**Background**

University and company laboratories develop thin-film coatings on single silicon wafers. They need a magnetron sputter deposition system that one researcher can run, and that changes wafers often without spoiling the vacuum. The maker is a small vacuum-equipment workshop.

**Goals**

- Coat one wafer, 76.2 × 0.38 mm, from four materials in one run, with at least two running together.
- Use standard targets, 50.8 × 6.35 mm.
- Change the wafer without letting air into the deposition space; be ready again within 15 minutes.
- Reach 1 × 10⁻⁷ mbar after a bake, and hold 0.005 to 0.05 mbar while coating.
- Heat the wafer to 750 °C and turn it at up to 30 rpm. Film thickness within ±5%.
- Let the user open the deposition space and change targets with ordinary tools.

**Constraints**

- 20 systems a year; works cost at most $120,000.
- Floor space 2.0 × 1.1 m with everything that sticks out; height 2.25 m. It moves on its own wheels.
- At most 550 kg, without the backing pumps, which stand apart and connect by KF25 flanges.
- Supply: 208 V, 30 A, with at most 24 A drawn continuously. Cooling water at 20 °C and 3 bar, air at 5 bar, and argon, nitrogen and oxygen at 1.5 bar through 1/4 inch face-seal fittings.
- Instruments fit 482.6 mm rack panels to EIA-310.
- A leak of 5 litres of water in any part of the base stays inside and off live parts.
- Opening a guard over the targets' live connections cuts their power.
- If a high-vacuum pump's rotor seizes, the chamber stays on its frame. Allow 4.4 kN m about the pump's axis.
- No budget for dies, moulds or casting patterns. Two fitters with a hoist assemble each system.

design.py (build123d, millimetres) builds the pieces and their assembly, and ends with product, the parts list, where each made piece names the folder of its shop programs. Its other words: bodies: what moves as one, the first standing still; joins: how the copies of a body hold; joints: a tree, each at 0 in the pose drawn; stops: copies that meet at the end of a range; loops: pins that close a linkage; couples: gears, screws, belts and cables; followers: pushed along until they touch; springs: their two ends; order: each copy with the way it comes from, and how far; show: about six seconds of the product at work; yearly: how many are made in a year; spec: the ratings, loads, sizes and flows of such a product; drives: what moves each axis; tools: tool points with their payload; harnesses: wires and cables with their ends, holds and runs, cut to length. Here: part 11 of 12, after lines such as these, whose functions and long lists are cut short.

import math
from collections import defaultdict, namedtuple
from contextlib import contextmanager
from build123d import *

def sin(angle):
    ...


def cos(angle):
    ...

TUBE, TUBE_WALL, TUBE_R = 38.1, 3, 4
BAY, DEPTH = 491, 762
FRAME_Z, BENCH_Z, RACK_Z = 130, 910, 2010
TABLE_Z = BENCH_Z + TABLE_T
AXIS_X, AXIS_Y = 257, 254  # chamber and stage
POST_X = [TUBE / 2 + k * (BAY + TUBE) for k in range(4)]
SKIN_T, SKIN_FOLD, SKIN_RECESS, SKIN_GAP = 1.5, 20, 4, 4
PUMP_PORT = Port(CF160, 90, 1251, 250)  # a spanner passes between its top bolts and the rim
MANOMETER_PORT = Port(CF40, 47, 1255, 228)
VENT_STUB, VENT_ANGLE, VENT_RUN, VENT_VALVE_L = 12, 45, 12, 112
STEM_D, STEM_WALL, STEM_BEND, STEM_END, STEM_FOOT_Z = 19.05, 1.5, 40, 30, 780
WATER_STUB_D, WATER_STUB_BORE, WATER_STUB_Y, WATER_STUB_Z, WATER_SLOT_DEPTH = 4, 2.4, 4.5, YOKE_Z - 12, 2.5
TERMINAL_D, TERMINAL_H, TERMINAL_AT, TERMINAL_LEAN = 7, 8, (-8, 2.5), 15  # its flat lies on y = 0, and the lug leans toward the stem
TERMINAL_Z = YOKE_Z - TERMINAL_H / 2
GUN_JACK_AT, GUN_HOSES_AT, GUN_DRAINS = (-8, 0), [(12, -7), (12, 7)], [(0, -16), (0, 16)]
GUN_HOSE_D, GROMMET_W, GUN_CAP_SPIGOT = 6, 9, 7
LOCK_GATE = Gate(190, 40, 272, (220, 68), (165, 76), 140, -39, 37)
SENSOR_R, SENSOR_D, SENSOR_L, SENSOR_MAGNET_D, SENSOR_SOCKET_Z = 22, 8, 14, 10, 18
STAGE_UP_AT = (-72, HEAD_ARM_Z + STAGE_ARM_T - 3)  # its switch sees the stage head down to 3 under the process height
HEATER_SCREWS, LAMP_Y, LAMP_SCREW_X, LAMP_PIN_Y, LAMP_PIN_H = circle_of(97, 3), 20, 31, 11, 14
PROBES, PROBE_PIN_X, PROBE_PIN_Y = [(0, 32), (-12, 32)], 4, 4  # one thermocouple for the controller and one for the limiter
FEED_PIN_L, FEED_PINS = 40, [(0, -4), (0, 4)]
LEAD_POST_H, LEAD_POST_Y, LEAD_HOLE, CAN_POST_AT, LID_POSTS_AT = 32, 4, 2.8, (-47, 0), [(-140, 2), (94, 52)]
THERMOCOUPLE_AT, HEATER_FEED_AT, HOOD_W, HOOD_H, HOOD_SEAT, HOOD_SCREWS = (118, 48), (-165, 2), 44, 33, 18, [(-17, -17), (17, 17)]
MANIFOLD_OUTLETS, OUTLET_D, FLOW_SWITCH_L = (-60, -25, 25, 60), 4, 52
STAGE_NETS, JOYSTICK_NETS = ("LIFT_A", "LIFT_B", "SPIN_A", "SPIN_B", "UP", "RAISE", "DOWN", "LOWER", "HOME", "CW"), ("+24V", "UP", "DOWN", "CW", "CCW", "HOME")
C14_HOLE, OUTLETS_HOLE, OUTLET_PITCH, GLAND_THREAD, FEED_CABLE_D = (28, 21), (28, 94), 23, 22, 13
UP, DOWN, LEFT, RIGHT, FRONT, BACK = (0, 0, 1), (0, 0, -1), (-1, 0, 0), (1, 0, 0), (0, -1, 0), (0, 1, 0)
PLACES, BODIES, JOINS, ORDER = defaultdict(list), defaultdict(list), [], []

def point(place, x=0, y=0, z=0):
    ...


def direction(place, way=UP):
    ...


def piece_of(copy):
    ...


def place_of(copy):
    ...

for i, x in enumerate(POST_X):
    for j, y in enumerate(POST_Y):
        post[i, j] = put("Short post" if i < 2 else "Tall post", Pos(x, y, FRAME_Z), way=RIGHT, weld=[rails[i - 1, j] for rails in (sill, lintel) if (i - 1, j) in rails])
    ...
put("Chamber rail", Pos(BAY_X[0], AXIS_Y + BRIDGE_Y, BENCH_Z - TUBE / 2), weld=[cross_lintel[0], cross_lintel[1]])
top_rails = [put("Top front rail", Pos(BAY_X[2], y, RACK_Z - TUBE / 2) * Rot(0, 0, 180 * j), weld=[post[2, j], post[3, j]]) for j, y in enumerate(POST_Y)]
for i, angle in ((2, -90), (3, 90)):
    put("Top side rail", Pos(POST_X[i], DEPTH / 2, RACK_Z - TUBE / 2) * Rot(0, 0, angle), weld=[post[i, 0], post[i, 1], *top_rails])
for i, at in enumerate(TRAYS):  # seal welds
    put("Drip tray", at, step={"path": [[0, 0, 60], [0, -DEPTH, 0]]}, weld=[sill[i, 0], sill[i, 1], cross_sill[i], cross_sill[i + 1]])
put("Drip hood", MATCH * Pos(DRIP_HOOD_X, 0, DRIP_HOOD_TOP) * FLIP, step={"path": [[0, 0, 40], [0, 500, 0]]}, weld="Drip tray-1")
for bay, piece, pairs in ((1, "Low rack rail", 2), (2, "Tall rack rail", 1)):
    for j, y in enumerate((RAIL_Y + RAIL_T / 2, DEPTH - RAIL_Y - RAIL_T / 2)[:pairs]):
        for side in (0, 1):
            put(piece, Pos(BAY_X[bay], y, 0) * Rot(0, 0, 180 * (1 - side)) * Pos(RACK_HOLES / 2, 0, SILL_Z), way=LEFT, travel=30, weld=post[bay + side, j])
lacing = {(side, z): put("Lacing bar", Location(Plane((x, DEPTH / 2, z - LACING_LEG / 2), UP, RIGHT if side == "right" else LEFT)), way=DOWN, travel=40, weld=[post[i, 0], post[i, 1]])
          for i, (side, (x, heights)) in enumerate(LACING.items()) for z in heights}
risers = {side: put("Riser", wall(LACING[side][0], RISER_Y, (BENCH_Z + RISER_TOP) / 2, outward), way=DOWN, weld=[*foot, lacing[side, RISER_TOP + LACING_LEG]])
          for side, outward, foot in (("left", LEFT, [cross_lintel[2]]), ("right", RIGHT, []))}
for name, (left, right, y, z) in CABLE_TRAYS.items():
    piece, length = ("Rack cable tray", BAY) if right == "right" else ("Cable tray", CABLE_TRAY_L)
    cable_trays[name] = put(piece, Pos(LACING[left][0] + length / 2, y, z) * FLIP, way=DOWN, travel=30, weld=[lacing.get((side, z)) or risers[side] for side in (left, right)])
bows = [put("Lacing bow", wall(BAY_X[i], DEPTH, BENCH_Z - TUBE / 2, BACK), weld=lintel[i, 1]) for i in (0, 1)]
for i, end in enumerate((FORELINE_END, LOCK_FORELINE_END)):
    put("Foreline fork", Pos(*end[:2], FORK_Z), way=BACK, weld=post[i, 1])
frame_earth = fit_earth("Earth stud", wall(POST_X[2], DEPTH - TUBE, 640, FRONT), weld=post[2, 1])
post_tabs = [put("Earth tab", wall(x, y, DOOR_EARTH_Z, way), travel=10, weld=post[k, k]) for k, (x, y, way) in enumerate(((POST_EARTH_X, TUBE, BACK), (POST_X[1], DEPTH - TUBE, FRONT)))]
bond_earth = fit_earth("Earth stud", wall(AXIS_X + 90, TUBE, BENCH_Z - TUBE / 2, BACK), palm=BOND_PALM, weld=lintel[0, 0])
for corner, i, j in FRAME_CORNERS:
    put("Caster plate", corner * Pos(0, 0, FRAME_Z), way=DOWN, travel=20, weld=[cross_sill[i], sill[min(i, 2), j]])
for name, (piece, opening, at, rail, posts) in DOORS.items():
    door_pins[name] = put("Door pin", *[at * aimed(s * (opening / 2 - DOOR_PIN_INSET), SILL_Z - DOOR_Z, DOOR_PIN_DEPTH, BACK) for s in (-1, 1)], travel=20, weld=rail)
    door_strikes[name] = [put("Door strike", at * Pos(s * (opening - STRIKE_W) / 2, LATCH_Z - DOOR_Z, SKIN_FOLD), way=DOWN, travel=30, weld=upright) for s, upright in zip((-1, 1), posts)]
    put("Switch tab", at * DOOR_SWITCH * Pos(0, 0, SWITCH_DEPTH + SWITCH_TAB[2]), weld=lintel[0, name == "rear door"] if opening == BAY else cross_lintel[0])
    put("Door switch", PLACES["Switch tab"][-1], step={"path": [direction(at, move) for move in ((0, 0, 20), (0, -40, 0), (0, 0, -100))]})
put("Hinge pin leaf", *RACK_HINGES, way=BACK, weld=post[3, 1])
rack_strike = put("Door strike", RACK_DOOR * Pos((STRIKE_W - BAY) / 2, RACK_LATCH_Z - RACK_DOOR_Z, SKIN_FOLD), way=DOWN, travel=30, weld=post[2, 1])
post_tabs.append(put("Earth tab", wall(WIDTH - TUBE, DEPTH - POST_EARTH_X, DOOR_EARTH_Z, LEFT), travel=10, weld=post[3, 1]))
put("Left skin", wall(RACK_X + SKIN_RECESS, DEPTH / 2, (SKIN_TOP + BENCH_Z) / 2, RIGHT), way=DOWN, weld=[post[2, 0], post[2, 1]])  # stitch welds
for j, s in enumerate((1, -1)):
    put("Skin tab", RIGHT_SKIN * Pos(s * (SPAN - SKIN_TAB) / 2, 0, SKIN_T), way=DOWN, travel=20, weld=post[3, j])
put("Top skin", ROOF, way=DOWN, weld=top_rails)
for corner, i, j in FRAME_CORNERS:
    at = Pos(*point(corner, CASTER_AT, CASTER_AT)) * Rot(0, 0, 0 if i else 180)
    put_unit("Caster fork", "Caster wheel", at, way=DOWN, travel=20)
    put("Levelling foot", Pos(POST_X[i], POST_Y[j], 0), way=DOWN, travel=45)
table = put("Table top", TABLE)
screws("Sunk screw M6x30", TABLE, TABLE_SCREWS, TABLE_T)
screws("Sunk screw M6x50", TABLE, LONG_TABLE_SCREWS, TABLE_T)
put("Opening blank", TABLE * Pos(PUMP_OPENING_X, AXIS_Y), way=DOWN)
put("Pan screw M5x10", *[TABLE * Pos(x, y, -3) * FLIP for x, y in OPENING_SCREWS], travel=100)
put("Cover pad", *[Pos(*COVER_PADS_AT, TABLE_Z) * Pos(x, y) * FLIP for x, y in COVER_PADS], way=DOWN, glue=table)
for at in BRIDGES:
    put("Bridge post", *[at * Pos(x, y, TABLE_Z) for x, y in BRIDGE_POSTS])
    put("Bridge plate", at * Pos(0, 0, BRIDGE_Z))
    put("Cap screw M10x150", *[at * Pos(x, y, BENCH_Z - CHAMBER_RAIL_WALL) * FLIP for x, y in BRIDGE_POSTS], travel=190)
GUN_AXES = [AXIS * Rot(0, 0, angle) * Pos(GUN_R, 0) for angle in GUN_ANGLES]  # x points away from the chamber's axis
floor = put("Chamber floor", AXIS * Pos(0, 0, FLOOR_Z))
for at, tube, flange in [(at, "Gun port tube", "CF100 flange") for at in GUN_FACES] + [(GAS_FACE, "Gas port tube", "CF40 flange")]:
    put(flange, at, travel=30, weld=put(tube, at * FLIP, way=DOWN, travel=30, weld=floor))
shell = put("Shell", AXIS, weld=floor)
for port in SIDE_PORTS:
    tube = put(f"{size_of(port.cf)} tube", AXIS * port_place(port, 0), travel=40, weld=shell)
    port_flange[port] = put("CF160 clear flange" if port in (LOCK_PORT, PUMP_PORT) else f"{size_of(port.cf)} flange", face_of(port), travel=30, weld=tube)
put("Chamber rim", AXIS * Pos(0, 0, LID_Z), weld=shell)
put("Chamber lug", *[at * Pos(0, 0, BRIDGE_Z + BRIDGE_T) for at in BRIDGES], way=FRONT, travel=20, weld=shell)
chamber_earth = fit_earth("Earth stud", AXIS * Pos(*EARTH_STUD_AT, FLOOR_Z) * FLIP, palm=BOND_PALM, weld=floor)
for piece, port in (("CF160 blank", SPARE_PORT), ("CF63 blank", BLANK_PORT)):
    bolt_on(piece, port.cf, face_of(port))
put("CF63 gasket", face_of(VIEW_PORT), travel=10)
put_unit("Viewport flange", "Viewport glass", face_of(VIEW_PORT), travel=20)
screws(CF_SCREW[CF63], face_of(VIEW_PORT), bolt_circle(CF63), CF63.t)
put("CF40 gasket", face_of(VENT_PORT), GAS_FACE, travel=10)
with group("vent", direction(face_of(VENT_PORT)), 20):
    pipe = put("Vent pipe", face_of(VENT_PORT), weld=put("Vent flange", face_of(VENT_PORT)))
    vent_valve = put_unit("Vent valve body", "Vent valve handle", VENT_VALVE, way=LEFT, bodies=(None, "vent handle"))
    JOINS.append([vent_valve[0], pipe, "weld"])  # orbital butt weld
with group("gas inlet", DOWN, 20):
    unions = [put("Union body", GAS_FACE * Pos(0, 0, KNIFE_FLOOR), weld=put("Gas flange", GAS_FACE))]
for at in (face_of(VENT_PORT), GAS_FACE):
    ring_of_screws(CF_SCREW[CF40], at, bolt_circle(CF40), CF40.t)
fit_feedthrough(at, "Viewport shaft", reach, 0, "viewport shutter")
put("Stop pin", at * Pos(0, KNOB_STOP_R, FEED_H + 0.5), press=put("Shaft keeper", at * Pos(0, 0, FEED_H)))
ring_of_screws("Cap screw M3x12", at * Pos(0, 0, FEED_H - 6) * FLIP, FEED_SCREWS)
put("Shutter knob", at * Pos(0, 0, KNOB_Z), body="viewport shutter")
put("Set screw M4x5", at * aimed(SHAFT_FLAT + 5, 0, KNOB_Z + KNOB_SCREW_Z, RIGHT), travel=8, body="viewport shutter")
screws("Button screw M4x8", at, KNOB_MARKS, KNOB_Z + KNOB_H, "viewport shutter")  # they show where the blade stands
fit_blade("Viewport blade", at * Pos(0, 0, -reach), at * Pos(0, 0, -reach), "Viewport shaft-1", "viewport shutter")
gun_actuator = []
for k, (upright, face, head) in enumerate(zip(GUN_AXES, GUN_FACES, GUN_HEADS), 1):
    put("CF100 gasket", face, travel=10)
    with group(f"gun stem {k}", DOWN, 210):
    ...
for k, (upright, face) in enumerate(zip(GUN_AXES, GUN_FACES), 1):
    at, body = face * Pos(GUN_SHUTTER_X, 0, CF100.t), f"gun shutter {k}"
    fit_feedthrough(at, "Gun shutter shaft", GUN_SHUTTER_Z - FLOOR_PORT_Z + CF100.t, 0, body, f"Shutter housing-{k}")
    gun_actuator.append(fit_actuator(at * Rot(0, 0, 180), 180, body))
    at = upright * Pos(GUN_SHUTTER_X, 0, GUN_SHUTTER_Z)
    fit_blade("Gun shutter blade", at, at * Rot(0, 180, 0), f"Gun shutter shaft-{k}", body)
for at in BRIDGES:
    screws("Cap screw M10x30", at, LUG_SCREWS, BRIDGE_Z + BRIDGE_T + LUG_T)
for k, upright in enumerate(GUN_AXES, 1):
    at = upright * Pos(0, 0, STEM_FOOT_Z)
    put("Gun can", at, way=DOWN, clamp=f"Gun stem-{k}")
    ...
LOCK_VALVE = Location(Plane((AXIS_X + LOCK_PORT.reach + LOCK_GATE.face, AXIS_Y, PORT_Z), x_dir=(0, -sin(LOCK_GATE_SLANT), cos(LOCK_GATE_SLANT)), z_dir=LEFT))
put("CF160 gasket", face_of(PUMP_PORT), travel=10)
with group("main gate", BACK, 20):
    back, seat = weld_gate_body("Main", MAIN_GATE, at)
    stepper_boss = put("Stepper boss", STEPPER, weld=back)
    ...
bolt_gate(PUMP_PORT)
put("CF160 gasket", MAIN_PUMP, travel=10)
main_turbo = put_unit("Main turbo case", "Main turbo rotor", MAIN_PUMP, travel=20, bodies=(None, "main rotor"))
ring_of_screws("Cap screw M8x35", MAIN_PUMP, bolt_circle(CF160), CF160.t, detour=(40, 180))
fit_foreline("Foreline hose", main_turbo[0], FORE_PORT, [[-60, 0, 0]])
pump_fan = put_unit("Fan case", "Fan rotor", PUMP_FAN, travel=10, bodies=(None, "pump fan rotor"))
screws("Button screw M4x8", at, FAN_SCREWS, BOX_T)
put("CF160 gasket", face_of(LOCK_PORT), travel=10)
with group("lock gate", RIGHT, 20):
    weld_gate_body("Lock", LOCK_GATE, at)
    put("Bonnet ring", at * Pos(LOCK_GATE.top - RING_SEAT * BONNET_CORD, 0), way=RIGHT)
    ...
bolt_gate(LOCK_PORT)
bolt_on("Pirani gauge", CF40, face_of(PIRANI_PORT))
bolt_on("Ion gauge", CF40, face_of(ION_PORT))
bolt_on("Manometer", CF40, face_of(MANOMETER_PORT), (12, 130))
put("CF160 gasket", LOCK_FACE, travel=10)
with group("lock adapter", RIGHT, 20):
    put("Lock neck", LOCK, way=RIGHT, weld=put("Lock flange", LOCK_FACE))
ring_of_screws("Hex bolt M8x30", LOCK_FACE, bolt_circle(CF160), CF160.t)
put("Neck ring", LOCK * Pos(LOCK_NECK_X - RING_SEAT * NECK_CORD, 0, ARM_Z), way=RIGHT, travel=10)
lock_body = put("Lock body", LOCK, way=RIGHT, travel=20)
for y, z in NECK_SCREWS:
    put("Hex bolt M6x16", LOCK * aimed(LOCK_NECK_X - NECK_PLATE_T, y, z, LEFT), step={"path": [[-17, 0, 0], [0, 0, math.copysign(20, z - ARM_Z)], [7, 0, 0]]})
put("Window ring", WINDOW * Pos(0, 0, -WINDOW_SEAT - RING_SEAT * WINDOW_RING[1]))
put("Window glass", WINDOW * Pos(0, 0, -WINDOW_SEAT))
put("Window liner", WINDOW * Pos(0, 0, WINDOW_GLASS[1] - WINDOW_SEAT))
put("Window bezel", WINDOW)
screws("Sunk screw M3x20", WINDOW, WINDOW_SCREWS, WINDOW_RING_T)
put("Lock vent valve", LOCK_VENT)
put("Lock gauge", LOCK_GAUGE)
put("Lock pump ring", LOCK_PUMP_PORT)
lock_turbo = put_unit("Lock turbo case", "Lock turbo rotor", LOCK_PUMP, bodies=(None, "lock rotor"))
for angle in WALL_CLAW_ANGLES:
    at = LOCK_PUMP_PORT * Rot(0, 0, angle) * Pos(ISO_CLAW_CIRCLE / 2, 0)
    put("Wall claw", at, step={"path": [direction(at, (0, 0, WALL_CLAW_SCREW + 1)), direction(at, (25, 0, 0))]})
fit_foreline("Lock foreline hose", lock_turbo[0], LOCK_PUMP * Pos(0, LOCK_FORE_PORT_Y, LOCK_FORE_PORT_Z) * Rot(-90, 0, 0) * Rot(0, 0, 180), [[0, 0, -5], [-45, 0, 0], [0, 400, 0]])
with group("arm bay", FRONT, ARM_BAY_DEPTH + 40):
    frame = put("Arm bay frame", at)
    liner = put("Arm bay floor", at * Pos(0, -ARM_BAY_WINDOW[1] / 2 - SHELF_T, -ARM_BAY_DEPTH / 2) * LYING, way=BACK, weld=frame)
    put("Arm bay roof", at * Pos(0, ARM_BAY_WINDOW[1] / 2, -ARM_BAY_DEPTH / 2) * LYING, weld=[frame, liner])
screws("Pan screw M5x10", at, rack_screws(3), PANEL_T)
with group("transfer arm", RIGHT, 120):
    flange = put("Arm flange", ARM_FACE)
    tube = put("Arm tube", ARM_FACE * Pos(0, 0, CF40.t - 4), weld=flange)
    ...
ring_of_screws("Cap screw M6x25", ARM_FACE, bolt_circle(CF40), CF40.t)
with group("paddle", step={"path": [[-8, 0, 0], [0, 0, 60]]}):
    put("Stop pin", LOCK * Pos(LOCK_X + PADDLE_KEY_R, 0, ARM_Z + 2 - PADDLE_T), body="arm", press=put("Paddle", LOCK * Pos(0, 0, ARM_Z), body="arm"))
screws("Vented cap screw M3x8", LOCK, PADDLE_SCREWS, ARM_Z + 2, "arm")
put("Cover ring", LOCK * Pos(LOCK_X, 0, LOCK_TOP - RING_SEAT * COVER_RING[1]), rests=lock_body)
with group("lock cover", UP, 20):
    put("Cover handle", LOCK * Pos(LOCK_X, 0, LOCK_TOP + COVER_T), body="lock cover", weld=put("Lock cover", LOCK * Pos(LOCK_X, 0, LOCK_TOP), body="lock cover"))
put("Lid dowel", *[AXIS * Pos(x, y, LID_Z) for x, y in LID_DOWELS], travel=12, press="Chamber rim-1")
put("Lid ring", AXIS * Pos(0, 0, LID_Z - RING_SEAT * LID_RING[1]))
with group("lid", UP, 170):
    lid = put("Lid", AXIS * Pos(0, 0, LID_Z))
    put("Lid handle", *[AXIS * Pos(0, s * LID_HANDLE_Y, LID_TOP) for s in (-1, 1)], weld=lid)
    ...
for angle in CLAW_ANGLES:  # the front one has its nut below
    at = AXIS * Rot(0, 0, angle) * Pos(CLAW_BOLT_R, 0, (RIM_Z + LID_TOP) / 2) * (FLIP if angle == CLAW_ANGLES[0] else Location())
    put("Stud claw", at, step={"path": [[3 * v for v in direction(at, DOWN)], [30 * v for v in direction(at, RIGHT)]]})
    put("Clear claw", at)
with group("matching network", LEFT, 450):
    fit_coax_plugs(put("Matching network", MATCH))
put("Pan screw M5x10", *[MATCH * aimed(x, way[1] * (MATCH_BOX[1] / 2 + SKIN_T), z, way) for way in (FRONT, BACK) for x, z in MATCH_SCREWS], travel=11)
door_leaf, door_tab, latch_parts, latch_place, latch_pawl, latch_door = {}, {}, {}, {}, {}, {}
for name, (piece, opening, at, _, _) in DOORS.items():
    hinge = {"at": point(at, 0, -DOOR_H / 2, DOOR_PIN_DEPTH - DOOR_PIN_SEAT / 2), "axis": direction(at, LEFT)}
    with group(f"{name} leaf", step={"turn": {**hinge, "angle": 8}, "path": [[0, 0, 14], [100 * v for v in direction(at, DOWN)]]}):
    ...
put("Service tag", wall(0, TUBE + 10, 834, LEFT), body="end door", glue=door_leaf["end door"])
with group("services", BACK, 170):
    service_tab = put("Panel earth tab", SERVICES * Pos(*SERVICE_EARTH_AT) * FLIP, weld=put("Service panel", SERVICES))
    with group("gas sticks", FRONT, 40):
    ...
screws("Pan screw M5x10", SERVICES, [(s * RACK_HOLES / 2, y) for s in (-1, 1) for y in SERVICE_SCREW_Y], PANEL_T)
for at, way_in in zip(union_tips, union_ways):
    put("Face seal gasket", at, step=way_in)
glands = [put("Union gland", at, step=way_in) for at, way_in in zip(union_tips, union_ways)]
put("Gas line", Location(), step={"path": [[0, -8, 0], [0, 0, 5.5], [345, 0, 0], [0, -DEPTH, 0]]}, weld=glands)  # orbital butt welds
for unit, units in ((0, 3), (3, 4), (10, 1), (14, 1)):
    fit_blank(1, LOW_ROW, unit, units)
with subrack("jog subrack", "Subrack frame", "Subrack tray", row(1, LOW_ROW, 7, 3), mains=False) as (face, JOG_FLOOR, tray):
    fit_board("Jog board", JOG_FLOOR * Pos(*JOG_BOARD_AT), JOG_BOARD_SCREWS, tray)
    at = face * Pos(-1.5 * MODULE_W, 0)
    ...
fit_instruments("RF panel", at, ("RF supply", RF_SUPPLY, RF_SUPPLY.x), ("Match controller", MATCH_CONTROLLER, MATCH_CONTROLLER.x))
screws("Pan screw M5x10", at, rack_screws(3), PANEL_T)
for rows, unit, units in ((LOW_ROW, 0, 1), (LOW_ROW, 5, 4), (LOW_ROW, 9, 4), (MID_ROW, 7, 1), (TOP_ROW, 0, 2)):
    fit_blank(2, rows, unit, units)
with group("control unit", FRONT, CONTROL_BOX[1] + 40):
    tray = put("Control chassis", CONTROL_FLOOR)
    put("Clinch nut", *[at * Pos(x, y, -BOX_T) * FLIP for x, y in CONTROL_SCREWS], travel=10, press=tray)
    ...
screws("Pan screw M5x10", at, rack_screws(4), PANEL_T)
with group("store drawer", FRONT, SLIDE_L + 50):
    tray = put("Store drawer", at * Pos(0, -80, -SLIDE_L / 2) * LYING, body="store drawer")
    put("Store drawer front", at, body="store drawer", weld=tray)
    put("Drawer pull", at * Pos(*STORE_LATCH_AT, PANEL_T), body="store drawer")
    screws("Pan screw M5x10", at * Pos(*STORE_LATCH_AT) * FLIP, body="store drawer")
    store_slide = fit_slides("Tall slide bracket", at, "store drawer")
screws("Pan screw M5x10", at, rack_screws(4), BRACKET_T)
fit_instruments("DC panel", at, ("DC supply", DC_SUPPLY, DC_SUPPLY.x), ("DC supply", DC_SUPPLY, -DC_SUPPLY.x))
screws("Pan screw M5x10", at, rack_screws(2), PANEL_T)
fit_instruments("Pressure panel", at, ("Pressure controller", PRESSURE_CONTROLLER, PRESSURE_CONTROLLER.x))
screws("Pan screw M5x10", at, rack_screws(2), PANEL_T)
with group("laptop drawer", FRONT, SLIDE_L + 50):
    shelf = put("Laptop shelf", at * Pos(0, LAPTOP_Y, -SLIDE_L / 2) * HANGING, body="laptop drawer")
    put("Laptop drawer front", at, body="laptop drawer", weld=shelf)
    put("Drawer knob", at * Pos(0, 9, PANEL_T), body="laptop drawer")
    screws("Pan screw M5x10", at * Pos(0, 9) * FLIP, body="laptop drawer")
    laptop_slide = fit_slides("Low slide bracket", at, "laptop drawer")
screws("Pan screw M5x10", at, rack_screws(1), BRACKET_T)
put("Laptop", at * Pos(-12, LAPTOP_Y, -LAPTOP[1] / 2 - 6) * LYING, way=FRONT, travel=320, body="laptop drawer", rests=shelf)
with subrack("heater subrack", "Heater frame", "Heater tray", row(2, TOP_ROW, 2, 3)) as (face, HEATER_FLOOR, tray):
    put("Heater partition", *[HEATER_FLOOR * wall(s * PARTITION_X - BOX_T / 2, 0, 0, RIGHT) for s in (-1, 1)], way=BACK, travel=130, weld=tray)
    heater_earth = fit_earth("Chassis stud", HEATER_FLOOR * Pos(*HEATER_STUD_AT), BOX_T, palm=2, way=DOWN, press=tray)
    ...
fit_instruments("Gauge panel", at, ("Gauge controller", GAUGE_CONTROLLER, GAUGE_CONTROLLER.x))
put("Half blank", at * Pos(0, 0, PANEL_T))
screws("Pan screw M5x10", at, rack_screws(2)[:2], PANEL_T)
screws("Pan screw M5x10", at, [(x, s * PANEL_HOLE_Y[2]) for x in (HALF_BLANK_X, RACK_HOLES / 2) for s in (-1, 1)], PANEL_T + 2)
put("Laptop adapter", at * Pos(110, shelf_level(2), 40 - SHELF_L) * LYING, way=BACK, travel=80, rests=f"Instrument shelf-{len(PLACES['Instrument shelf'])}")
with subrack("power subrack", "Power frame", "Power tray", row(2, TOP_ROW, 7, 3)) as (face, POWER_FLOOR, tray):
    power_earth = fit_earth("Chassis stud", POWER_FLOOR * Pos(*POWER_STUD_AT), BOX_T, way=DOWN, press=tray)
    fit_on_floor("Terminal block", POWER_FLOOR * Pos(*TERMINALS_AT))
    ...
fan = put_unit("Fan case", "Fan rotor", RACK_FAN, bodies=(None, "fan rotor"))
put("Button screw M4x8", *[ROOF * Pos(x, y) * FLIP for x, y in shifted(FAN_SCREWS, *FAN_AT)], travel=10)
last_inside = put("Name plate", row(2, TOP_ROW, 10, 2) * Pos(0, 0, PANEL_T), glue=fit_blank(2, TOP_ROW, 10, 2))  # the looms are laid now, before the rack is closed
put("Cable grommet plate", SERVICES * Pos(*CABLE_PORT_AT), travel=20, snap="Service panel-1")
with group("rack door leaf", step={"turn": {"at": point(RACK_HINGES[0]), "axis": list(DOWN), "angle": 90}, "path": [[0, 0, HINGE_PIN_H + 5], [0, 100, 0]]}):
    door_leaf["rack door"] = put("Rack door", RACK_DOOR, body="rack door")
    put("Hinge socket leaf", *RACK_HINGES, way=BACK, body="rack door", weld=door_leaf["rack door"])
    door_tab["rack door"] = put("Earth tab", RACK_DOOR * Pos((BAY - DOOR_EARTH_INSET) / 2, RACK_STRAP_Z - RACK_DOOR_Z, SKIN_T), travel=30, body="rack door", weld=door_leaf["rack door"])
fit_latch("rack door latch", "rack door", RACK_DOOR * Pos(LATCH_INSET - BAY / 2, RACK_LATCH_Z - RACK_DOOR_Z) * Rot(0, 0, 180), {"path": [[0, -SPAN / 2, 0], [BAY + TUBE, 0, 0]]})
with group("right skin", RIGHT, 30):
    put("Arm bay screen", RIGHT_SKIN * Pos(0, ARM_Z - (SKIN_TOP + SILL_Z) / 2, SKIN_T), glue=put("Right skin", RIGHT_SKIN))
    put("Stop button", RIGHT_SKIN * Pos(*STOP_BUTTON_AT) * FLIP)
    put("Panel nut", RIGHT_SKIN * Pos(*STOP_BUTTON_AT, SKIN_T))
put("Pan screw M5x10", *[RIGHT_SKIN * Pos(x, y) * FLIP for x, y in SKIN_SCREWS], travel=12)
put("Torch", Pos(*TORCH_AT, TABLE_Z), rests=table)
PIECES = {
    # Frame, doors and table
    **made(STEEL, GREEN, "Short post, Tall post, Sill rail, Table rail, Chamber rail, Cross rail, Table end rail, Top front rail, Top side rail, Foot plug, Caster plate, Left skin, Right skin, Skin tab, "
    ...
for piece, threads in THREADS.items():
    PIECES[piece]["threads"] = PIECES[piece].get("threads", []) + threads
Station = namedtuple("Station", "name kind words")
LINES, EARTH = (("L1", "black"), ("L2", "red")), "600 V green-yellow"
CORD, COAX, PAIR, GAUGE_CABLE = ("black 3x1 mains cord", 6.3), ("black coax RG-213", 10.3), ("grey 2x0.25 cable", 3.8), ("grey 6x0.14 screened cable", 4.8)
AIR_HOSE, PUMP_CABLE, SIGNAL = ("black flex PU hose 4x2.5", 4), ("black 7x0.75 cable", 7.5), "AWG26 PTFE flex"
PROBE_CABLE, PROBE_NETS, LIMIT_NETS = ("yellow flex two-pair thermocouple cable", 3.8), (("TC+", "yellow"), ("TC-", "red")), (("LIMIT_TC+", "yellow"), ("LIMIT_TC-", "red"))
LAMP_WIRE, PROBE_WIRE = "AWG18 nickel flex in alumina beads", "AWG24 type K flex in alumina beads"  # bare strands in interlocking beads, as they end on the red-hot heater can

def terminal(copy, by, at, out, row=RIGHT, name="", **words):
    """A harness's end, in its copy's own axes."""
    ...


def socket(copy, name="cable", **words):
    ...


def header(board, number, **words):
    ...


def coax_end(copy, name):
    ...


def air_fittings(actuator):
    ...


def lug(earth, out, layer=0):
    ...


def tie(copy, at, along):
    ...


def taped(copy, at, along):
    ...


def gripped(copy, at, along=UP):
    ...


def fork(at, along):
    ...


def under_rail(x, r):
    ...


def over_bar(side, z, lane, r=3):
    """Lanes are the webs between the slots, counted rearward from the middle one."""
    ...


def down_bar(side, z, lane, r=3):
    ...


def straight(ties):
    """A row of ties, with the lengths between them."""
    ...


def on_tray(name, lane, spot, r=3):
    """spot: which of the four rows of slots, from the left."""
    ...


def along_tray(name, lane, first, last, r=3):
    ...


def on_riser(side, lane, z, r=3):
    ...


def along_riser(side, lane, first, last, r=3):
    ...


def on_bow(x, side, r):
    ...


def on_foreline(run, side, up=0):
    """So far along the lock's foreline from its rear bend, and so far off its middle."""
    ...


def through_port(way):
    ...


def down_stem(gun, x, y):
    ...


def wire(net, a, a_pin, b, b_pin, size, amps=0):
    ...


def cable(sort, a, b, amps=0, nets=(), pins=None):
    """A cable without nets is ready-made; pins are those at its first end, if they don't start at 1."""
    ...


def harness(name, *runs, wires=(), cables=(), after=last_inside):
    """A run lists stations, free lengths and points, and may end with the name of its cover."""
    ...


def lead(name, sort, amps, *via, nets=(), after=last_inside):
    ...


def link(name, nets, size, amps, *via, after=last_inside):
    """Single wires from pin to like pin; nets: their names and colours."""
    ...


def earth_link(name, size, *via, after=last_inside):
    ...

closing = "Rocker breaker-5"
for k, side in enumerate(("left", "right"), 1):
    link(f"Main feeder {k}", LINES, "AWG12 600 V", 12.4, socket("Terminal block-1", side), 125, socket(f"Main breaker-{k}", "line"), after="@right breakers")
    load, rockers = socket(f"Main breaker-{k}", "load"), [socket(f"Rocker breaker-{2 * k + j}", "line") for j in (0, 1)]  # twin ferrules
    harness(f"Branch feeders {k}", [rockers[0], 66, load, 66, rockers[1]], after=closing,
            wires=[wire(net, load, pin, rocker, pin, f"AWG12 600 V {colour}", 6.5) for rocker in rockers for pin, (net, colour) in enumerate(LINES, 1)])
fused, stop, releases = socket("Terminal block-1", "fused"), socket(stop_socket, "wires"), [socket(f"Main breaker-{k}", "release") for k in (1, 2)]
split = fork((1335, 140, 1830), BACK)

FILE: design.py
harness("Release wires", [fused, 65, split], [stop, 120, split], [split, 125, releases[0]], [split, 140, releases[1]], after="@right breakers",
        wires=[wire("STOP1", fused, 1, stop, 1, "AWG20 red", 0.1), *[wire(net, a, 2, release, pin, "AWG20 red", 0.05) for release in releases for net, a, pin in (("RUN", stop, 1), ("STOP2", fused, 2))]])

# In the heater subrack
closing = "@heater module"
line, load, coil = (socket("Heater contactor-1", name) for name in ("line", "load", "coil"))
rocker, mains, relay, output = socket("Rocker breaker-1", "load"), socket("Temperature controller-1", "mains"), socket("Heater relay-1", "load"), socket("Heater socket-1", "load")
link("Heater inlet wires", LINES, "AWG16 600 V", 6.3, socket("Power inlet-2", "line"), 140, socket("Rocker breaker-1", "line"), after=closing)
split = fork((1290, 128, 1615), BACK)
limiter, cut_out = (socket("Temperature limiter-1", name) for name in ("mains", "contact"))
harness("Heater feeders", [rocker, 49, split], [split, 53, line], [split, 110, mains], [mains, 85, limiter], after=closing,
        wires=[wire(net, a, pin, b, pin, f"AWG16 600 V {colour}", amps) for a, b, amps in ((rocker, line, 6.2), (rocker, mains, 0.1), (mains, limiter, 0.02)) for pin, (net, colour) in enumerate(LINES, 1)])
split = fork((1322, 195, 1612), RIGHT)
harness("Heater output wires", [load, 55, split], [split, 70, relay], [split, 65, output], after=closing,
        wires=[wire(*ends, "AWG16 600 V black", 6.2) for ends in (("HEAT", load, 1, relay, 1), ("HEAT1", relay, 2, output, 1), ("HEAT2", load, 2, output, 2))])
link("Relay drive", (("SSR+", "orange"), ("SSR-", "blue")), "AWG22", 0.02, socket("Temperature controller-1", "output"), 80, socket("Heater relay-1", "input"), after=closing)
link("Probe wires", PROBE_NETS, "AWG24 PTFE", 0, socket("Signal socket-2", "wires"), 125, socket("Temperature controller-1", "probe"), after=closing)
link("Limit probe wires", LIMIT_NETS, "AWG24 PTFE", 0, socket("Signal socket-2", "more"), 80, socket("Temperature limiter-1", "probe"), after="Signal socket-2")
link("Heater enable wires", (("ENABLE", "orange"), ("GND", "blue")), "AWG22", 0.1, socket("Signal socket-1", "wires"), 190, socket("Heater button-1", "enable"), after=closing)
button, alarm, split = socket("Heater button-1", "switched"), socket("Temperature controller-1", "alarm"), fork((1340, 135, 1575), BACK)
harness("Contactor coil wires", [button, 70, split], [split, 50, alarm], [split, 130, cut_out], [split, 55, coil], after=closing,
        wires=[wire(*ends, "AWG22 orange", 0.1) for ends in (("HEATER_ON", button, 1, alarm, 1), ("NO_ALARM", alarm, 2, cut_out, 1), ("COIL+", cut_out, 2, coil, 1), ("COIL-", button, 2, coil, 2))])
earth_link("Heater inlet earth", "AWG16", socket("Power inlet-2", "earth"), 85, lug(heater_earth, LEFT), after="Signal socket-2")
earth_link("Heater socket earth", "AWG16", socket("Heater socket-1", "earth"), 90, lug(heater_earth, RIGHT, 1), after="Signal socket-2")
earth_link("Heater panel earth", "AWG16", socket(heater_tray_tab, 0), 95, socket(heater_panel_tab, 0), after=closing)

# In the control unit and behind the jog panel
closing = "Power inlet-1"
link("Control inlet wires", LINES, "AWG16 600 V", 0.8, socket("Power inlet-1", "line"), 250, socket("Low-voltage supply-1", "mains"), after=closing)
earth_link("Control inlet earth", "AWG16", socket("Power inlet-1", "earth"), 115, lug(control_earth, BACK), after=closing)
earth_link("Control supply earth", "AWG16", socket("Low-voltage supply-1", "earth"), 140, lug(control_earth, FRONT, 1), after=closing)
link("Board supply wires", (("VIN", "red"), ("GND", "blue")), "AWG18", 2.5, socket("Low-voltage supply-1", "output"), 95, header("Control board", 1), after=closing)
closing = "@jog module"
link("Joystick wires", list(zip(JOYSTICK_NETS, ("red", "white", "grey", "yellow", "violet", "orange"))), "AWG24", 0.05, header("Jog board", 3), 130, socket("Joystick-1", "wires"), after=closing)
plug, split, (knob, floor_trimmer, lift_trimmer) = header("Jog board", 4), fork((655, 105, 548), BACK), (socket(copy, "wires") for copy in ("Speed knob-1", "Jog trimmer-1", "Jog trimmer-2"))
harness("Speed wires", [plug, 95, split], [split, 75, knob], [split, 75, floor_trimmer], [split, 75, lift_trimmer], after=closing,
        wires=[wire(net, plug, k, *end, "AWG24 grey", 0.01) for k, (net, *end) in enumerate((("SPIN_ON", knob, 1), ("SPIN_RAMP", knob, 2), ("SPIN_MIN", knob, 3), ("SPIN_MIN", floor_trimmer, 1),
                                                                                             ("SPIN_OFF", floor_trimmer, 2), ("LIFT_ON", lift_trimmer, 1), ("LIFT_RAMP", lift_trimmer, 2)), 1)])
plug, split, lamps = header("Jog board", 5), fork((630, 85, 604), BACK), [socket(f"Jog lamp-{k}", "wires") for k in (1, 2, 3)]
harness("Jog lamp wires", [plug, 165, split], [split, 46, lamps[0]], [split, 50, lamps[1]], [split, 55, lamps[2]], after=closing,
        wires=[wire(net, plug, k + 1, lamps[k // 2], k % 2 + 1, "AWG24 white", 0.02) for k, net in enumerate(("+24V", "GND", "RAISE", "GND", "LOWER", "GND"))])

# Mains and earth
inlet, block = socket("Mains inlet-1", "feed"), socket("Terminal block-1", "feed", after=stop_socket)
harness("Mains feed", [block, 75, gripped("Feed gland-1", (0, 0, 10)), 275, on_tray("outlet", 0, 1, 6.5), 405, (1180, 560, 1778), (1125, 605, 1720), *along_riser("left", 2, 1540, 1060, 6.5), 310, (1135, 580, 860), over_bar("left", 790, 12, 6.5), 215, inlet],
        cables=[{"kind": "black 3x6 flex cable", "d": FEED_CABLE_D, "from": inlet.name, "to": block.name, "cores": [["L1", "1", "1", "black", 21], ["L2", "2", "2", "red", 21], ["PE", "3", "3", "green-yellow", 0]]}])
earth_link("Main earth", "6 mm2", socket("Mains inlet-1", "earth"), 160, lug(frame_earth, UP))
earth_link("Service panel earth", "AWG12", socket(service_tab, 0), 115, socket(post_tabs[1], 1))
link("Chamber bond", [("PE", "grey")], "10 mm2", 0, lug(chamber_earth, LEFT), 655, (105, 385, 975), (58, 322, 955), (48, 215, 945), (85, 125, 930), (160, 85, 920), (215, 68, 890), lug(bond_earth, LEFT))
for name, tab, blade, length in (("front door", 0, 0, 160), ("end door", 0, 1, 105), ("rear door", 1, 0, 175), ("rack door", 2, 0, 230)):
    earth_link(f"{name.capitalize()} strap", "AWG14 flex", socket(post_tabs[tab], blade), length, socket(door_tab[name], 0), after=None)
lead("Stop button cable", ("yellow 2x0.75 cable", 5.5), 0.1, socket(stop_socket), 335, down_bar("right", 1765, 2), 360, taped("Heater tray-1", (1470, 240, 1529.8), BACK), 160, socket("Stop button-1"), after=None)


def cord(copy, amps, strip, outlet, *via):
    lead(f"{copy} cord", CORD, amps, socket(f"Power outlets-{strip}", outlet), *via, socket(copy, "cord" if piece_of(copy) == "Power inlet" else "mains"))


cord("Pump controller-1", 2, 1, 3, 220)
cord("Pressure controller-1", 0.6, 1, 2, 325, down_bar("left", 1765, 13), 92, *along_riser("left", 0, 1660, 1180), 400)
cord("Gauge controller-1", 0.3, 2, 2, 125)
cord("Power inlet-2", 6.3, 2, 1, 280)
cord("DC supply-1", 3, 3, 1, 395, down_bar("right", 1765, 14), 92, *along_riser("right", 1, 1660, 1180), 210, *along_tray("supply", -1, 3, 2), 285)
cord("DC supply-2", 3, 3, 2, 380, down_bar("right", 1765, 13), 92, *along_riser("right", 0, 1660, 1180), 325)
cord("Laptop adapter-1", 0.5, 4, 3, 160)
cord("Pump controller-2", 0.7, 4, 2, 250)
cord("Power inlet-1", 0.8, 4, 0, 370, down_bar("right", 1765, 15), 92, *along_riser("right", 2, 1660, 940), 210, down_bar("right", 790, 8), 240, down_bar("right", 560, 8), 330)
outlets, loads = [socket("Power outlets-1", k) for k in (0, 1)], [socket(copy, "mains") for copy in ("RF supply-1", "Match controller-1")]
top, foot = down_bar("left", 1765, 14, 5.5), over_bar("left", 790, 8, 5.5)
harness("RF cords", [outlets[0], 355, top], [outlets[1], 345, top], [top, 92, *along_riser("left", 1, 1660, 940, 5.5), 205, foot], [foot, 395, loads[0]], [foot, 275, loads[1]],
        cables=[cable(CORD, *ends) for ends in zip(outlets, loads, (3, 0.3))])

# From the rack to the chamber, through the service panel and along the bows behind the table
heater, main_pump, lock_pump, gate = socket("Heater socket-1"), socket("Pump controller-1", "pump"), socket("Pump controller-2", "pump"), socket("Pressure controller-1", "motor")
far = [terminal("Heater plug-1", "lead", (20, 0, 15), RIGHT, UP), socket(main_turbo[0]), socket(lock_turbo[0]), socket(gate_motor[0])]
shelf, trunk, ties = on_tray("controller", 0, 0, 6.5), along_riser("left", 6, 1420, 940, 9), [on_bow(x, BACK, r) for x, r in ((760, 9), (660, 9), (450, 7.5), (330, 7.5), (230, 6), (130, 6))]
harness("Power loom", [heater, 260, shelf], [lock_pump, 280, *along_tray("controller", 0, 2, 1, 4), 120, shelf], [shelf, 335, trunk[0]], [main_pump, 480, trunk[0]], trunk, [gate, 485, trunk[-1]],
        [trunk[-1], 170, over_bar("left", 790, 18, 9), 160, through_port("power"), 265, *straight(ties[:2]), "ties"],
        [ties[1], 224, (POST_X[1], 818, 895), *straight(ties[2:])],
        [ties[1], 255, on_foreline(160, 17.5), 250, far[2]], [ties[3], 245, far[1]], [ties[-1], 410, far[3]],
        [ties[-1], 395, taped(gate_motor[0], (36.2, 665, 1192), UP), 640, (-4, 600, 1385), (-10, 480, 1450), (12, 370, 1484), far[0]],
        cables=[cable(sort, a, b, amps) for sort, a, b, amps in zip((("grey 3x1.5 silicone cable", 8), PUMP_CABLE, PUMP_CABLE, ("black 4x0.5 cable", 5.5)), (heater, main_pump, lock_pump, gate), far, (6.2, 6, 4, 2))])
near = [*[socket("Gauge controller-1", name) for name in ("pirani", "ion", "lock")], *[socket("Pressure controller-1", name) for name in ("manometer", "sensors")], socket("Signal socket-2")]
far = [*[socket(f"{piece}-1") for piece in ("Pirani gauge", "Ion gauge", "Lock gauge", "Manometer")], terminal("Sensor socket-1", "M8 4", (0, 0, 10), UP), socket("Junction box-1", "controller")]

trunk, ties, pad_behind = along_riser("left", 4, 1540, 940, 6), [on_bow(x, UP, r) for x, r in ((780, 7), (660, 7), (450, 6), (330, 2.4), (210, 2.4))], taped(table, (400, 660, TABLE_Z + 6), BACK)
harness("Gauge loom", [near[0], 470, trunk[0]], [near[1], 455, trunk[0]], [near[2], 460, trunk[0]], [near[5], 280, *along_tray("controller", 2, 1, 0, 2), 240, (1130, 580, 1578), trunk[2]], trunk,
        [near[3], 465, trunk[-1]], [near[4], 440, trunk[-1]], [trunk[-1], 175, over_bar("left", 790, 15, 7), 220, through_port("signal"), 220, *straight(ties[:2]), 220, ties[2], "ties"],
        [*straight(ties[2:]), 215, taped(table, (100, 660, TABLE_Z + 2.4), BACK), 380, far[4]], [ties[1], 250, (605, 775, 960), on_foreline(140, 11.5, 11.5), 400, far[2]],
        [ties[2], 175, (405, 762, 930), pad_behind, "ties"], [pad_behind, 290, far[0]], [pad_behind, 300, far[1]], [pad_behind, 450, far[3]],
        [pad_behind, 410, taped("Main gate seat half-1", (348.5, 535, PUMP_PORT.z), UP), 265, (350, 470, 1405), tie("Lid handle-2", (280, 444, 1422.5), RIGHT), 170, far[5]],
        cables=[cable(sort, a, b, amps) for sort, a, b, amps in zip([GAUGE_CABLE] * 5 + [PROBE_CABLE], near, far, (0.1, 0.3, 0.1, 0.1, 0.02, 0))])
lead("Stage cable", ("grey 10x0.25 flex cable", 7), 0.8, header("Jog board", 2), 195, on_tray("low", -1, 1, 3.5), 605, through_port("stage"), 295, on_bow(645, DOWN, 3.5), 192, on_bow(460, DOWN, 3.5), 230, (415, 810, 915),
     taped(table, (440, 660, TABLE_Z + 3.5), BACK), 460, (530, 480, 1100), taped("Manometer-1", (510.8, 474.1, MANOMETER_PORT.z), UP), 575, (540, 440, 1450), (505, 395, 1550), (435, 345, 1595), socket("Junction box-1", "stage"), nets=STAGE_NETS)

# Control unit
plugs, controllers, bar = [header("Control board", k, keyed="coding pins") for k in (2, 3, 4)], [socket(f"Flow controller-{k}", keyed="label") for k in (1, 2, 3)], over_bar("left", 450, 3, 5)
trunk = along_tray("low", 2, 3, 2, 5)
harness("Flow controller cables", [plugs[0], 295, bar], [plugs[1], 310, bar], [plugs[2], 330, bar], [bar, 85, *trunk], [trunk[-1], 300, controllers[0]], [trunk[-1], 350, controllers[1]], [trunk[-1], 410, controllers[2]],
        cables=[cable(("grey 4x0.25 screened cable", 4.8), a, b, 0.17, (f"FLOW{k}", f"SET{k}", "GND", "+24V")) for k, (a, b) in enumerate(zip(plugs, controllers), 1)])
lead("Valve cable", ("grey 9x0.25 cable", 6), 0.35, header("Control board", 5), 445, over_bar("left", 450, 12), 335, socket("Air valve island-1"), nets=[*[f"VALVE{k}" for k in range(1, 9)], "+24V"])
lead("Laptop cable", ("black flex USB cable", 4), 0.1, header("Control board", 6), 510, down_bar("right", 560, 12), 240, down_bar("right", 790, 12), 210, *along_riser("right", 6, 940, 1420), 315, (1570, 555, 1586),
     *along_tray("controller", -1, 3, 1), 590, (1225, 450, 1560), (1220, 500, 1420), socket("Laptop-1", "usb"))
lead("Laptop supply", ("black 2x0.75 flex cable", 4), 3.3, socket("Laptop adapter-1", "output"), 230, (1445, 440, 1610), on_tray("controller", -2, 2, 2), 590, (1350, 440, 1560), (1420, 500, 1420), socket("Laptop-1", "supply"))
plug, relay, doors, flows = header("Control board", 7), socket("Gauge controller-1", "relay"), [socket(f"Door switch-{k}") for k in (3, 2, 1)], [socket(f"Flow switch-{k}") for k in (1, 2, 3, 4)]
bar, trunk = over_bar("left", 450, 2), along_tray("gun", 2, 3, 0, 2)
pads, split = [under_rail(48, 2), *[taped(table, (48, y, BENCH_Z - 2), BACK) for y in (340, 120)]], fork((830, 620, 385), RIGHT)
harness("Interlock loom", [plug, 490, down_bar("right", 560, 11), 240, down_bar("right", 790, 11), 210, *along_riser("right", 5, 940, 1420), 255, (1556, 572, 1584), *along_tray("controller", 1, 3, 1), 310, relay, "sleeve"],
        [plug, 425, bar, 90, *along_tray("low", 1, 3, 1, 2), 390, (640, 540, 500), over_bar("middle", 590, 18, 2), 90, *trunk, 400, pads[0], 160, *straight(pads[1:]), 290, doors[2], "sleeve"],
        [trunk[2], 335, doors[0], "sleeve"], [pads[0], 135, doors[1], "sleeve"], [bar, 440, split, "sleeve"], *[[split, length, flow, "sleeve"] for flow, length in zip(flows, (65, 100, 150, 190))],
        wires=[wire(*ends, "AWG24 violet", 0.1) for ends in (
            ("+24V", plug, 1, doors[0], 1), ("DOOR1", doors[0], 4, doors[1], 1), ("DOOR2", doors[1], 4, doors[2], 1), ("DOORS", doors[2], 4, plug, 2), ("DOORS", plug, 3, relay, 1), ("CHAIN", relay, 2, plug, 4),
            ("+24V", plug, 5, flows[0], 1), *[(f"WATER{k + 1}", flows[k], 4, flows[k + 1], 1) for k in range(3)], ("WATER", flows[3], 4, plug, 6))])
plug, bar, trunk = header("Control board", 8), over_bar("left", 450, -1, 4), along_riser("right", 4, 940, 1660)
far = [socket("DC supply-1", "enable"), socket("DC supply-2", "enable"), socket("RF supply-1", "enable"), socket("Signal socket-1"), socket("Gun selector-1", "coil"), socket(fan[0])]
supplies, low, jog = along_tray("supply", 1, 3, 1), along_tray("low", -2, 3, 2), header("Jog board", 1)
harness("Output loom", [plug, 455, down_bar("right", 560, 10, 4.5), 240, down_bar("right", 790, 10, 4.5), 210, trunk[0], "ties"],
        [*trunk, 240, (1568, 565, 1770), on_tray("outlet", -1, 3), 310, taped("Top skin-1", (1400, 465, RACK_Z - SKIN_T - 2), RIGHT), 85, far[5]],
        [trunk[0], 205, (1565, 590, 1035), *supplies, 295, (1200, 500, 1046), (1170, 440, 1044), far[0]], [supplies[0], 335, far[1]], [on_riser("right", 4, 1420), 275, (1563, 565, 1586), on_tray("controller", 0, 3), 300, far[3]],
        [plug, 455, bar, 90, *low, 385, far[2]], [low[0], 445, far[4]], [low[-1], 210, jog],
        cables=[*[cable(PAIR, plug, end, amps, nets, (2 * k + 1, 2 * k + 2)) for k, (end, nets, amps) in enumerate(zip(far, [("ENABLE", "GND")] * 4 + [("+24V", "SELECT"), ("+24V", "GND")], (0.01, 0.01, 0.01, 0.1, 0.13, 0.2)))],
                cable(PAIR, plug, jog, 1.1, ("+24V>VIN", "GND"), (11, 12))])

# Power to the guns
gun_end = [coax_end(f"Gun jack-{k}", "output") for k in (1, 2, 3, 4)]
lead("RF cable", COAX, 2.5, coax_end("RF supply-1", "output"), 250, over_bar("middle", 590, 4, 5), 430, coax_end("Matching network-1", "input"))
lead("Match cable", ("grey 12x0.25 cable", 7), 0.5, socket("Match controller-1", "network"), 540, over_bar("middle", 450, 3, 3.5), 310, socket("Matching network-1", "control"))
lead("Selector cable", COAX, 1, coax_end("DC supply-2", "output"), 370, *along_tray("rack", -2, 2, 1, 5), 370, over_bar("left", 620, 11, 5), 270, coax_end("Gun selector-1", "common"))
lead("Gun cable 1", COAX, 2.5, coax_end("Matching network-1", "output"), 575, (450, 392, 261), (495, 342, 318), (420, 325, 470), gun_end[0])  # it hangs in a drip loop
lead("Gun cable 2", COAX, 1, coax_end("Gun selector-1", "left"), 405, over_bar("middle", 450, 12, 5), 355, on_tray("gun", -2, 2, 5), 395, gun_end[1])
lead("Gun cable 3", COAX, 1, coax_end("Gun selector-1", "right"), 450, over_bar("middle", 450, 10, 5), 680, (330, 260, 470), gun_end[2])
lead("Gun cable 4", COAX, 1, coax_end("DC supply-1", "output"), 495, down_bar("left", 620, 4, 5), 220, *along_tray("low", 0, 3, 1, 5), 290, over_bar("middle", 450, -11, 5), 355, gun_end[3])
for k in (1, 2, 3, 4):
    ring = terminal(f"Cathode terminal-{k}", "ring M3", (TERMINAL_AT[1], 0, TERMINAL_Z), (0, sin(TERMINAL_LEAN), -cos(TERMINAL_LEAN)))
    relief = taped(f"Gun stem-{k}", point(GUN_AXES[k - 1], -5.8, 0, STEM_FOOT_Z + 2), DOWN)
    link(f"Cathode lead {k}", [(f"CATHODE{k}", "white")], "AWG14 silicone 5000 V", 2.5, ring, 323, *down_stem(k, -5, 0)[:-1], relief,
         85, *[point(GUN_AXES[k - 1], *spot) for spot in ((-4, 13, 768), (-17, 3, 765), (-10, -13, 762))], terminal(f"Gun jack-{k}", "solder", (0, 0, -24), DOWN), after=f"Hose ferrule-{2 * k}")

# Water: each gun has its own pair of hoses, from the supply manifold and back to a flow switch
WATER_WAYS = [([over_bar("middle", 450, 8, 5)], 435, 440, 430, 375),
              ([*along_tray("gun", -1, 1, 3, 5), 86, over_bar("middle", 590, 15, 5)], 365, 380, 475, 370),
              ([*straight([tie(lacing["end", 590], (TUBE + 5, DEPTH / 2 + y, 577), BACK) for y in (-90, 30, 150)]), 155, (58, 615, 590), *along_tray("gun", 1, 0, 3, 5), 86, over_bar("middle", 590, 17, 5)], 260, 275, 455, 335),
              ([over_bar("middle", 450, 5, 5)], 540, 525, 390, 340)]
for k, (way, *lengths) in enumerate(WATER_WAYS, 1):
    stubs = [terminal(f"Water stub-{2 * k - j}", "fitting", (0, 0, WATER_STUB_Z), DOWN) for j in (1, 0)]
    outlets = [terminal(f"Water fitting-{k}", "fitting", (0, 0, 17), UP, after=last_inside), terminal(f"Flow switch-{k}", "fitting", (0, 0, FLOW_SWITCH_L), UP, after=last_inside)]
    harness(f"Water hoses {k}", *[[stub, 392, *down_stem(k, 1.5, spot[1] / 2), gripped(f"Hose grommet-{k}", (*spot, 0)), length, way[0]] for stub, spot, length in zip(stubs, GUN_HOSES_AT, lengths)],
            *[way] * (len(way) > 1), *[[way[-1], length, outlet] for outlet, length in zip(outlets, lengths[2:])],
            cables=[cable((f"{colour} PU hose 6x4", GUN_HOSE_D), *ends) for colour, *ends in zip(("blue", "red"), stubs, outlets)], after=f"Hose ferrule-{2 * k}")

# Air, and the vent gas
for k, length in enumerate((190, 240, 295), 1):
    lead(f"Gas valve hose {k}", AIR_HOSE, 0, socket("Air valve island-1", f"port {k}A"), length, socket(f"Gas valve-{k}", "air"))
AIR_WAYS = [([380, under_rail(420, 3.5)], 280, 270, 190, 160), ([620, under_rail(110, 3.5)], 240, 230, 150, 185),
            *[([length, under_rail(x, 3.5), 345, taped(table, (x, 150, BENCH_Z - 3.5), BACK)], *lengths) for x, length, *lengths in ((65, 660, 245, 235, 130, 175), (470, 360, 270, 260, 200, 145))]]
for k, (way, *lengths) in enumerate(AIR_WAYS, 1):
    ports, fittings = [socket("Air valve island-1", f"port {k + 4}{side}") for side in "AB"], air_fittings(gun_actuator[k - 1])
    bar = over_bar("middle", 590, (10, 12, 11, 9)[k - 1], 3.5)
    harness(f"Shutter hoses {k}", *zip(ports, lengths, (bar, bar)), [bar, *way], *zip((way[-1], way[-1]), lengths[2:], fittings), cables=[cable(AIR_HOSE, *ends) for ends in zip(ports, fittings)])
near = [socket("Air valve island-1", name) for name in ("port 4A", "port 4B", "enable")]
far, port, split = [*[terminal(f"Lid air union-{k}", "fitting", (0, 14, 11.5), BACK) for k in (1, 2)], socket(stage_up_switch)], through_port("air"), fork((150, 430, 1415), BACK)
harness("Lid shutter loom", [near[0], 505, port], [near[1], 495, port], [near[2], 470, port],
        [port, 215, on_bow(680, FRONT, 4), 270, *straight([on_bow(x, FRONT, 4) for x in (420, 280)]), 165, (235, 770, 922), taped(table, (195, 680, TABLE_Z + 4), BACK), 230,
         tie("Bridge post-4", (178.5, 489, 980), UP), 495, (135, 490, 1100), (125, 480, 1370), split],
        [split, 270, far[0]], [split, 110, far[1]], [split, 130, far[2]], cables=[cable(*ends) for ends in zip((AIR_HOSE, AIR_HOSE, ("black 2x0.25 flex cable", 3.5)), near, far, (0, 0, 0.04))])
for k, (fitting, way) in enumerate(zip(air_fittings(substrate_actuator), ((235, (200, 165, 1464), (295, 200, 1470)), (275, (152, 335, 1458), (305, 352, 1462)))), 1):
    lead(f"Substrate shutter hose {k}", AIR_HOSE, 0, terminal(f"Lid air union-{k}", "fitting", (0, 0, 20), UP), *way, fitting)
lead("Vent gas hose", ("black PU hose 6x4", 6), 0, terminal(vent_valve[0], "fitting", (-VENT_VALVE_L / 2, 0, 0), LEFT, UP), 655, (-85, 197, 1095), (-18, 405, 1020),
     taped(table, (70, 620, TABLE_Z + 3), BACK), 235, Station("nitrogen supply", "ends", {"by": "open", "at": [50, DEPTH + 60, 860], "out": list(UP)}))

# At the main pump and the load lock
lead("Pump fan lead", PAIR, 0.2, socket(main_turbo[0], "fan"), 67, socket(pump_fan[0]))
pump, switch, valve, split = socket(lock_turbo[0], "vent"), socket(lock_gate_switch), socket("Lock vent valve-1"), fork((715, 385, 1095), RIGHT)
harness("Lock vent wires", [pump, 55, split, "sleeve"], [split, 155, valve, "sleeve"],
        [split, 390, *straight([taped("Lock gate back half-1", point(LOCK_VALVE, x, LOCK_GATE.width / 2 + 2, -8), direction(LOCK_VALVE, RIGHT)) for x in (110, 220)]), 135, switch, "sleeve"],
        wires=[wire(*ends, "AWG24 black", 0.1) for ends in (("VENT", pump, 1, switch, 1), ("VENT_SAFE", switch, 4, valve, 1), ("VENT_GND", pump, 3, valve, 3))])

# On the lid, and in the main gate's sensor can
for k, s in ((1, 1), (2, -1)):
    x, y, heat = *HEATER_FEED_AT, [(f"HEAT{k}", "white")]
    link(f"Lamp lead {k}", heat, LAMP_WIRE, 6.2, terminal("Feedthrough insulator-1", "weld", (0, 4 * s, -FEED_PIN_L), DOWN), 31, gripped(lid_posts[0], (0, -s * LEAD_POST_Y, LEAD_POST_H), RIGHT),
         108, (163, AXIS_Y + 26 * s, 1328), gripped(can_post, (0, s * LEAD_POST_Y, LEAD_POST_H), RIGHT), 31, terminal(f"Heater lamp-{k}", "weld", (-s * LAMP_SCREW_X, LAMP_PIN_Y - LAMP_Y, LAMP_PIN_H), UP), after="Heater feedthrough-1")
    link(f"Hood lead {k}", heat, "AWG18 PTFE flex", 6.2, terminal("Feedthrough insulator-1", "solder", (1.2, 4 * s, 23), RIGHT, BACK), 70,
         *[(u, AXIS_Y + y + s * v, z) for u, v, z in ((105, 5, 1417), (104, 9, 1407), (93, 14, 1406), (89, 14, 1418), (84, 7, 1416))], terminal("Heater plug-1", "solder", (3, 3 * s, -5), DOWN), after="Heater feedthrough-1")
lamp_pins = [terminal(f"Heater lamp-{k}", "weld", (s * LAMP_SCREW_X, LAMP_PIN_Y - LAMP_Y, LAMP_PIN_H), UP) for k, s in ((1, 1), (2, -1))]
link("Lamp link", [("HEAT3", "white")], LAMP_WIRE, 6.2, lamp_pins[0], 39, (288, AXIS_Y, 1316), lamp_pins[1], after="Heater lamp-2")
link("Thermocouple wires", [(net, "white") for net, _ in PROBE_NETS], PROBE_WIRE, 0, terminal("Thermocouple-1", "lead", (0, 0, 4), UP), 134, (274, 300, 1332), (312, 318, 1328),
     gripped(lid_posts[1], (0, LEAD_POST_Y, LEAD_POST_H), RIGHT), 30, terminal("Thermocouple feedthrough-1", "weld", (0, -PROBE_PIN_Y, -FEED_PIN_L), DOWN, pitch=2 * PROBE_PIN_X), after="Thermocouple feedthrough-1")
link("Limit thermocouple wires", [(net, "white") for net, _ in LIMIT_NETS], PROBE_WIRE, 0, terminal("Thermocouple-2", "lead", (0, 0, 4), UP), 152, (260, 310, 1332), (308, 332, 1328),
     gripped(lid_posts[1], (0, -LEAD_POST_Y, LEAD_POST_H), RIGHT), 30, terminal("Thermocouple feedthrough-1", "weld", (0, PROBE_PIN_Y, -FEED_PIN_L), DOWN, pitch=2 * PROBE_PIN_X), after="Thermocouple feedthrough-1")
lead("Lift motor lead", ("black 2x0.5 cable", 5), 0.8, socket(lift_motor[0]), 100, (203, 300, 1688), (224, 301, 1655), socket("Junction box-1", "lift"))
lead("Spin motor lead", ("black 2x0.5 cable", 5), 0.3, socket(spin_motor[0]), 86, (266, 303, 1680), (278, 300, 1650), socket("Junction box-1", "spin"))
lead("Thermocouple lead", PROBE_CABLE, 0, socket("Junction box-1", "probe"), 114, (345, 289, 1530), (368, 299, 1498), terminal("Thermocouple plug-1", "lead", (0, 0, 27), UP))
lead("Shutter switch lead", ("black 2x0.14 flex cable", 3), 0.03, socket(shutter_switch), 165, socket("Junction box-1", "shutter"))  # the box puts it in series with the lower limit switch
lead("Home switch lead", ("black 2x0.14 flex cable", 3), 0.03, socket(home_switch), 95, socket("Junction box-1", "home"))
plug, split, (lower, upper) = socket("Junction box-1", "limits"), tie(stage_up_switch, (179.5, 298, STAGE_UP_AT[1]), UP), (terminal(case, "solder", (0, 0, -6.4), DOWN, pitch=16) for case, _ in limit_parts.values())
harness("Limit switch leads", [lower, 92, (196, 293, 1428), (179, 297, 1445), split, "sleeve"], [split, 112, (156, 302, 1548), plug, "sleeve"], [upper, 55, split, "sleeve"],
        wires=[wire(net, switch, k % 2 + 1, plug, k + 1, f"{SIGNAL} white", 0.03) for k, (net, switch) in enumerate((("DOWN", lower), ("LOWER", lower), ("UP", upper), ("RAISE", upper)))])
for k, length, *points in ((1, 85, (0, 506, 1172), (0, 508, 1190)), (2, 100, (-20, 505, 1196), (12, 508, 1198))):
    link(f"Gate sensor lead {k}", (("COMMON", "white"), (f"GATE{k}", "violet")), SIGNAL, 0.01, terminal(f"Gate sensor-{k}", "lead", (0, 0, SENSOR_L), UP), length, *points,
         terminal("Sensor socket-1", "solder", (0, 4 * k - 6, -5), DOWN, pitch=2), after="Gate sensor-2")


def mate(copy, name, at=Location()):
    at = place_of(copy) * at
    return [copy, name, point(at), direction(at)]


product = {
    "name": "Load-locked magnetron sputter deposition system",
    "yearly": 20,
    "pieces": PIECES,

    "bodies": {"frame": [], **BODIES},
    "joins": JOINS,
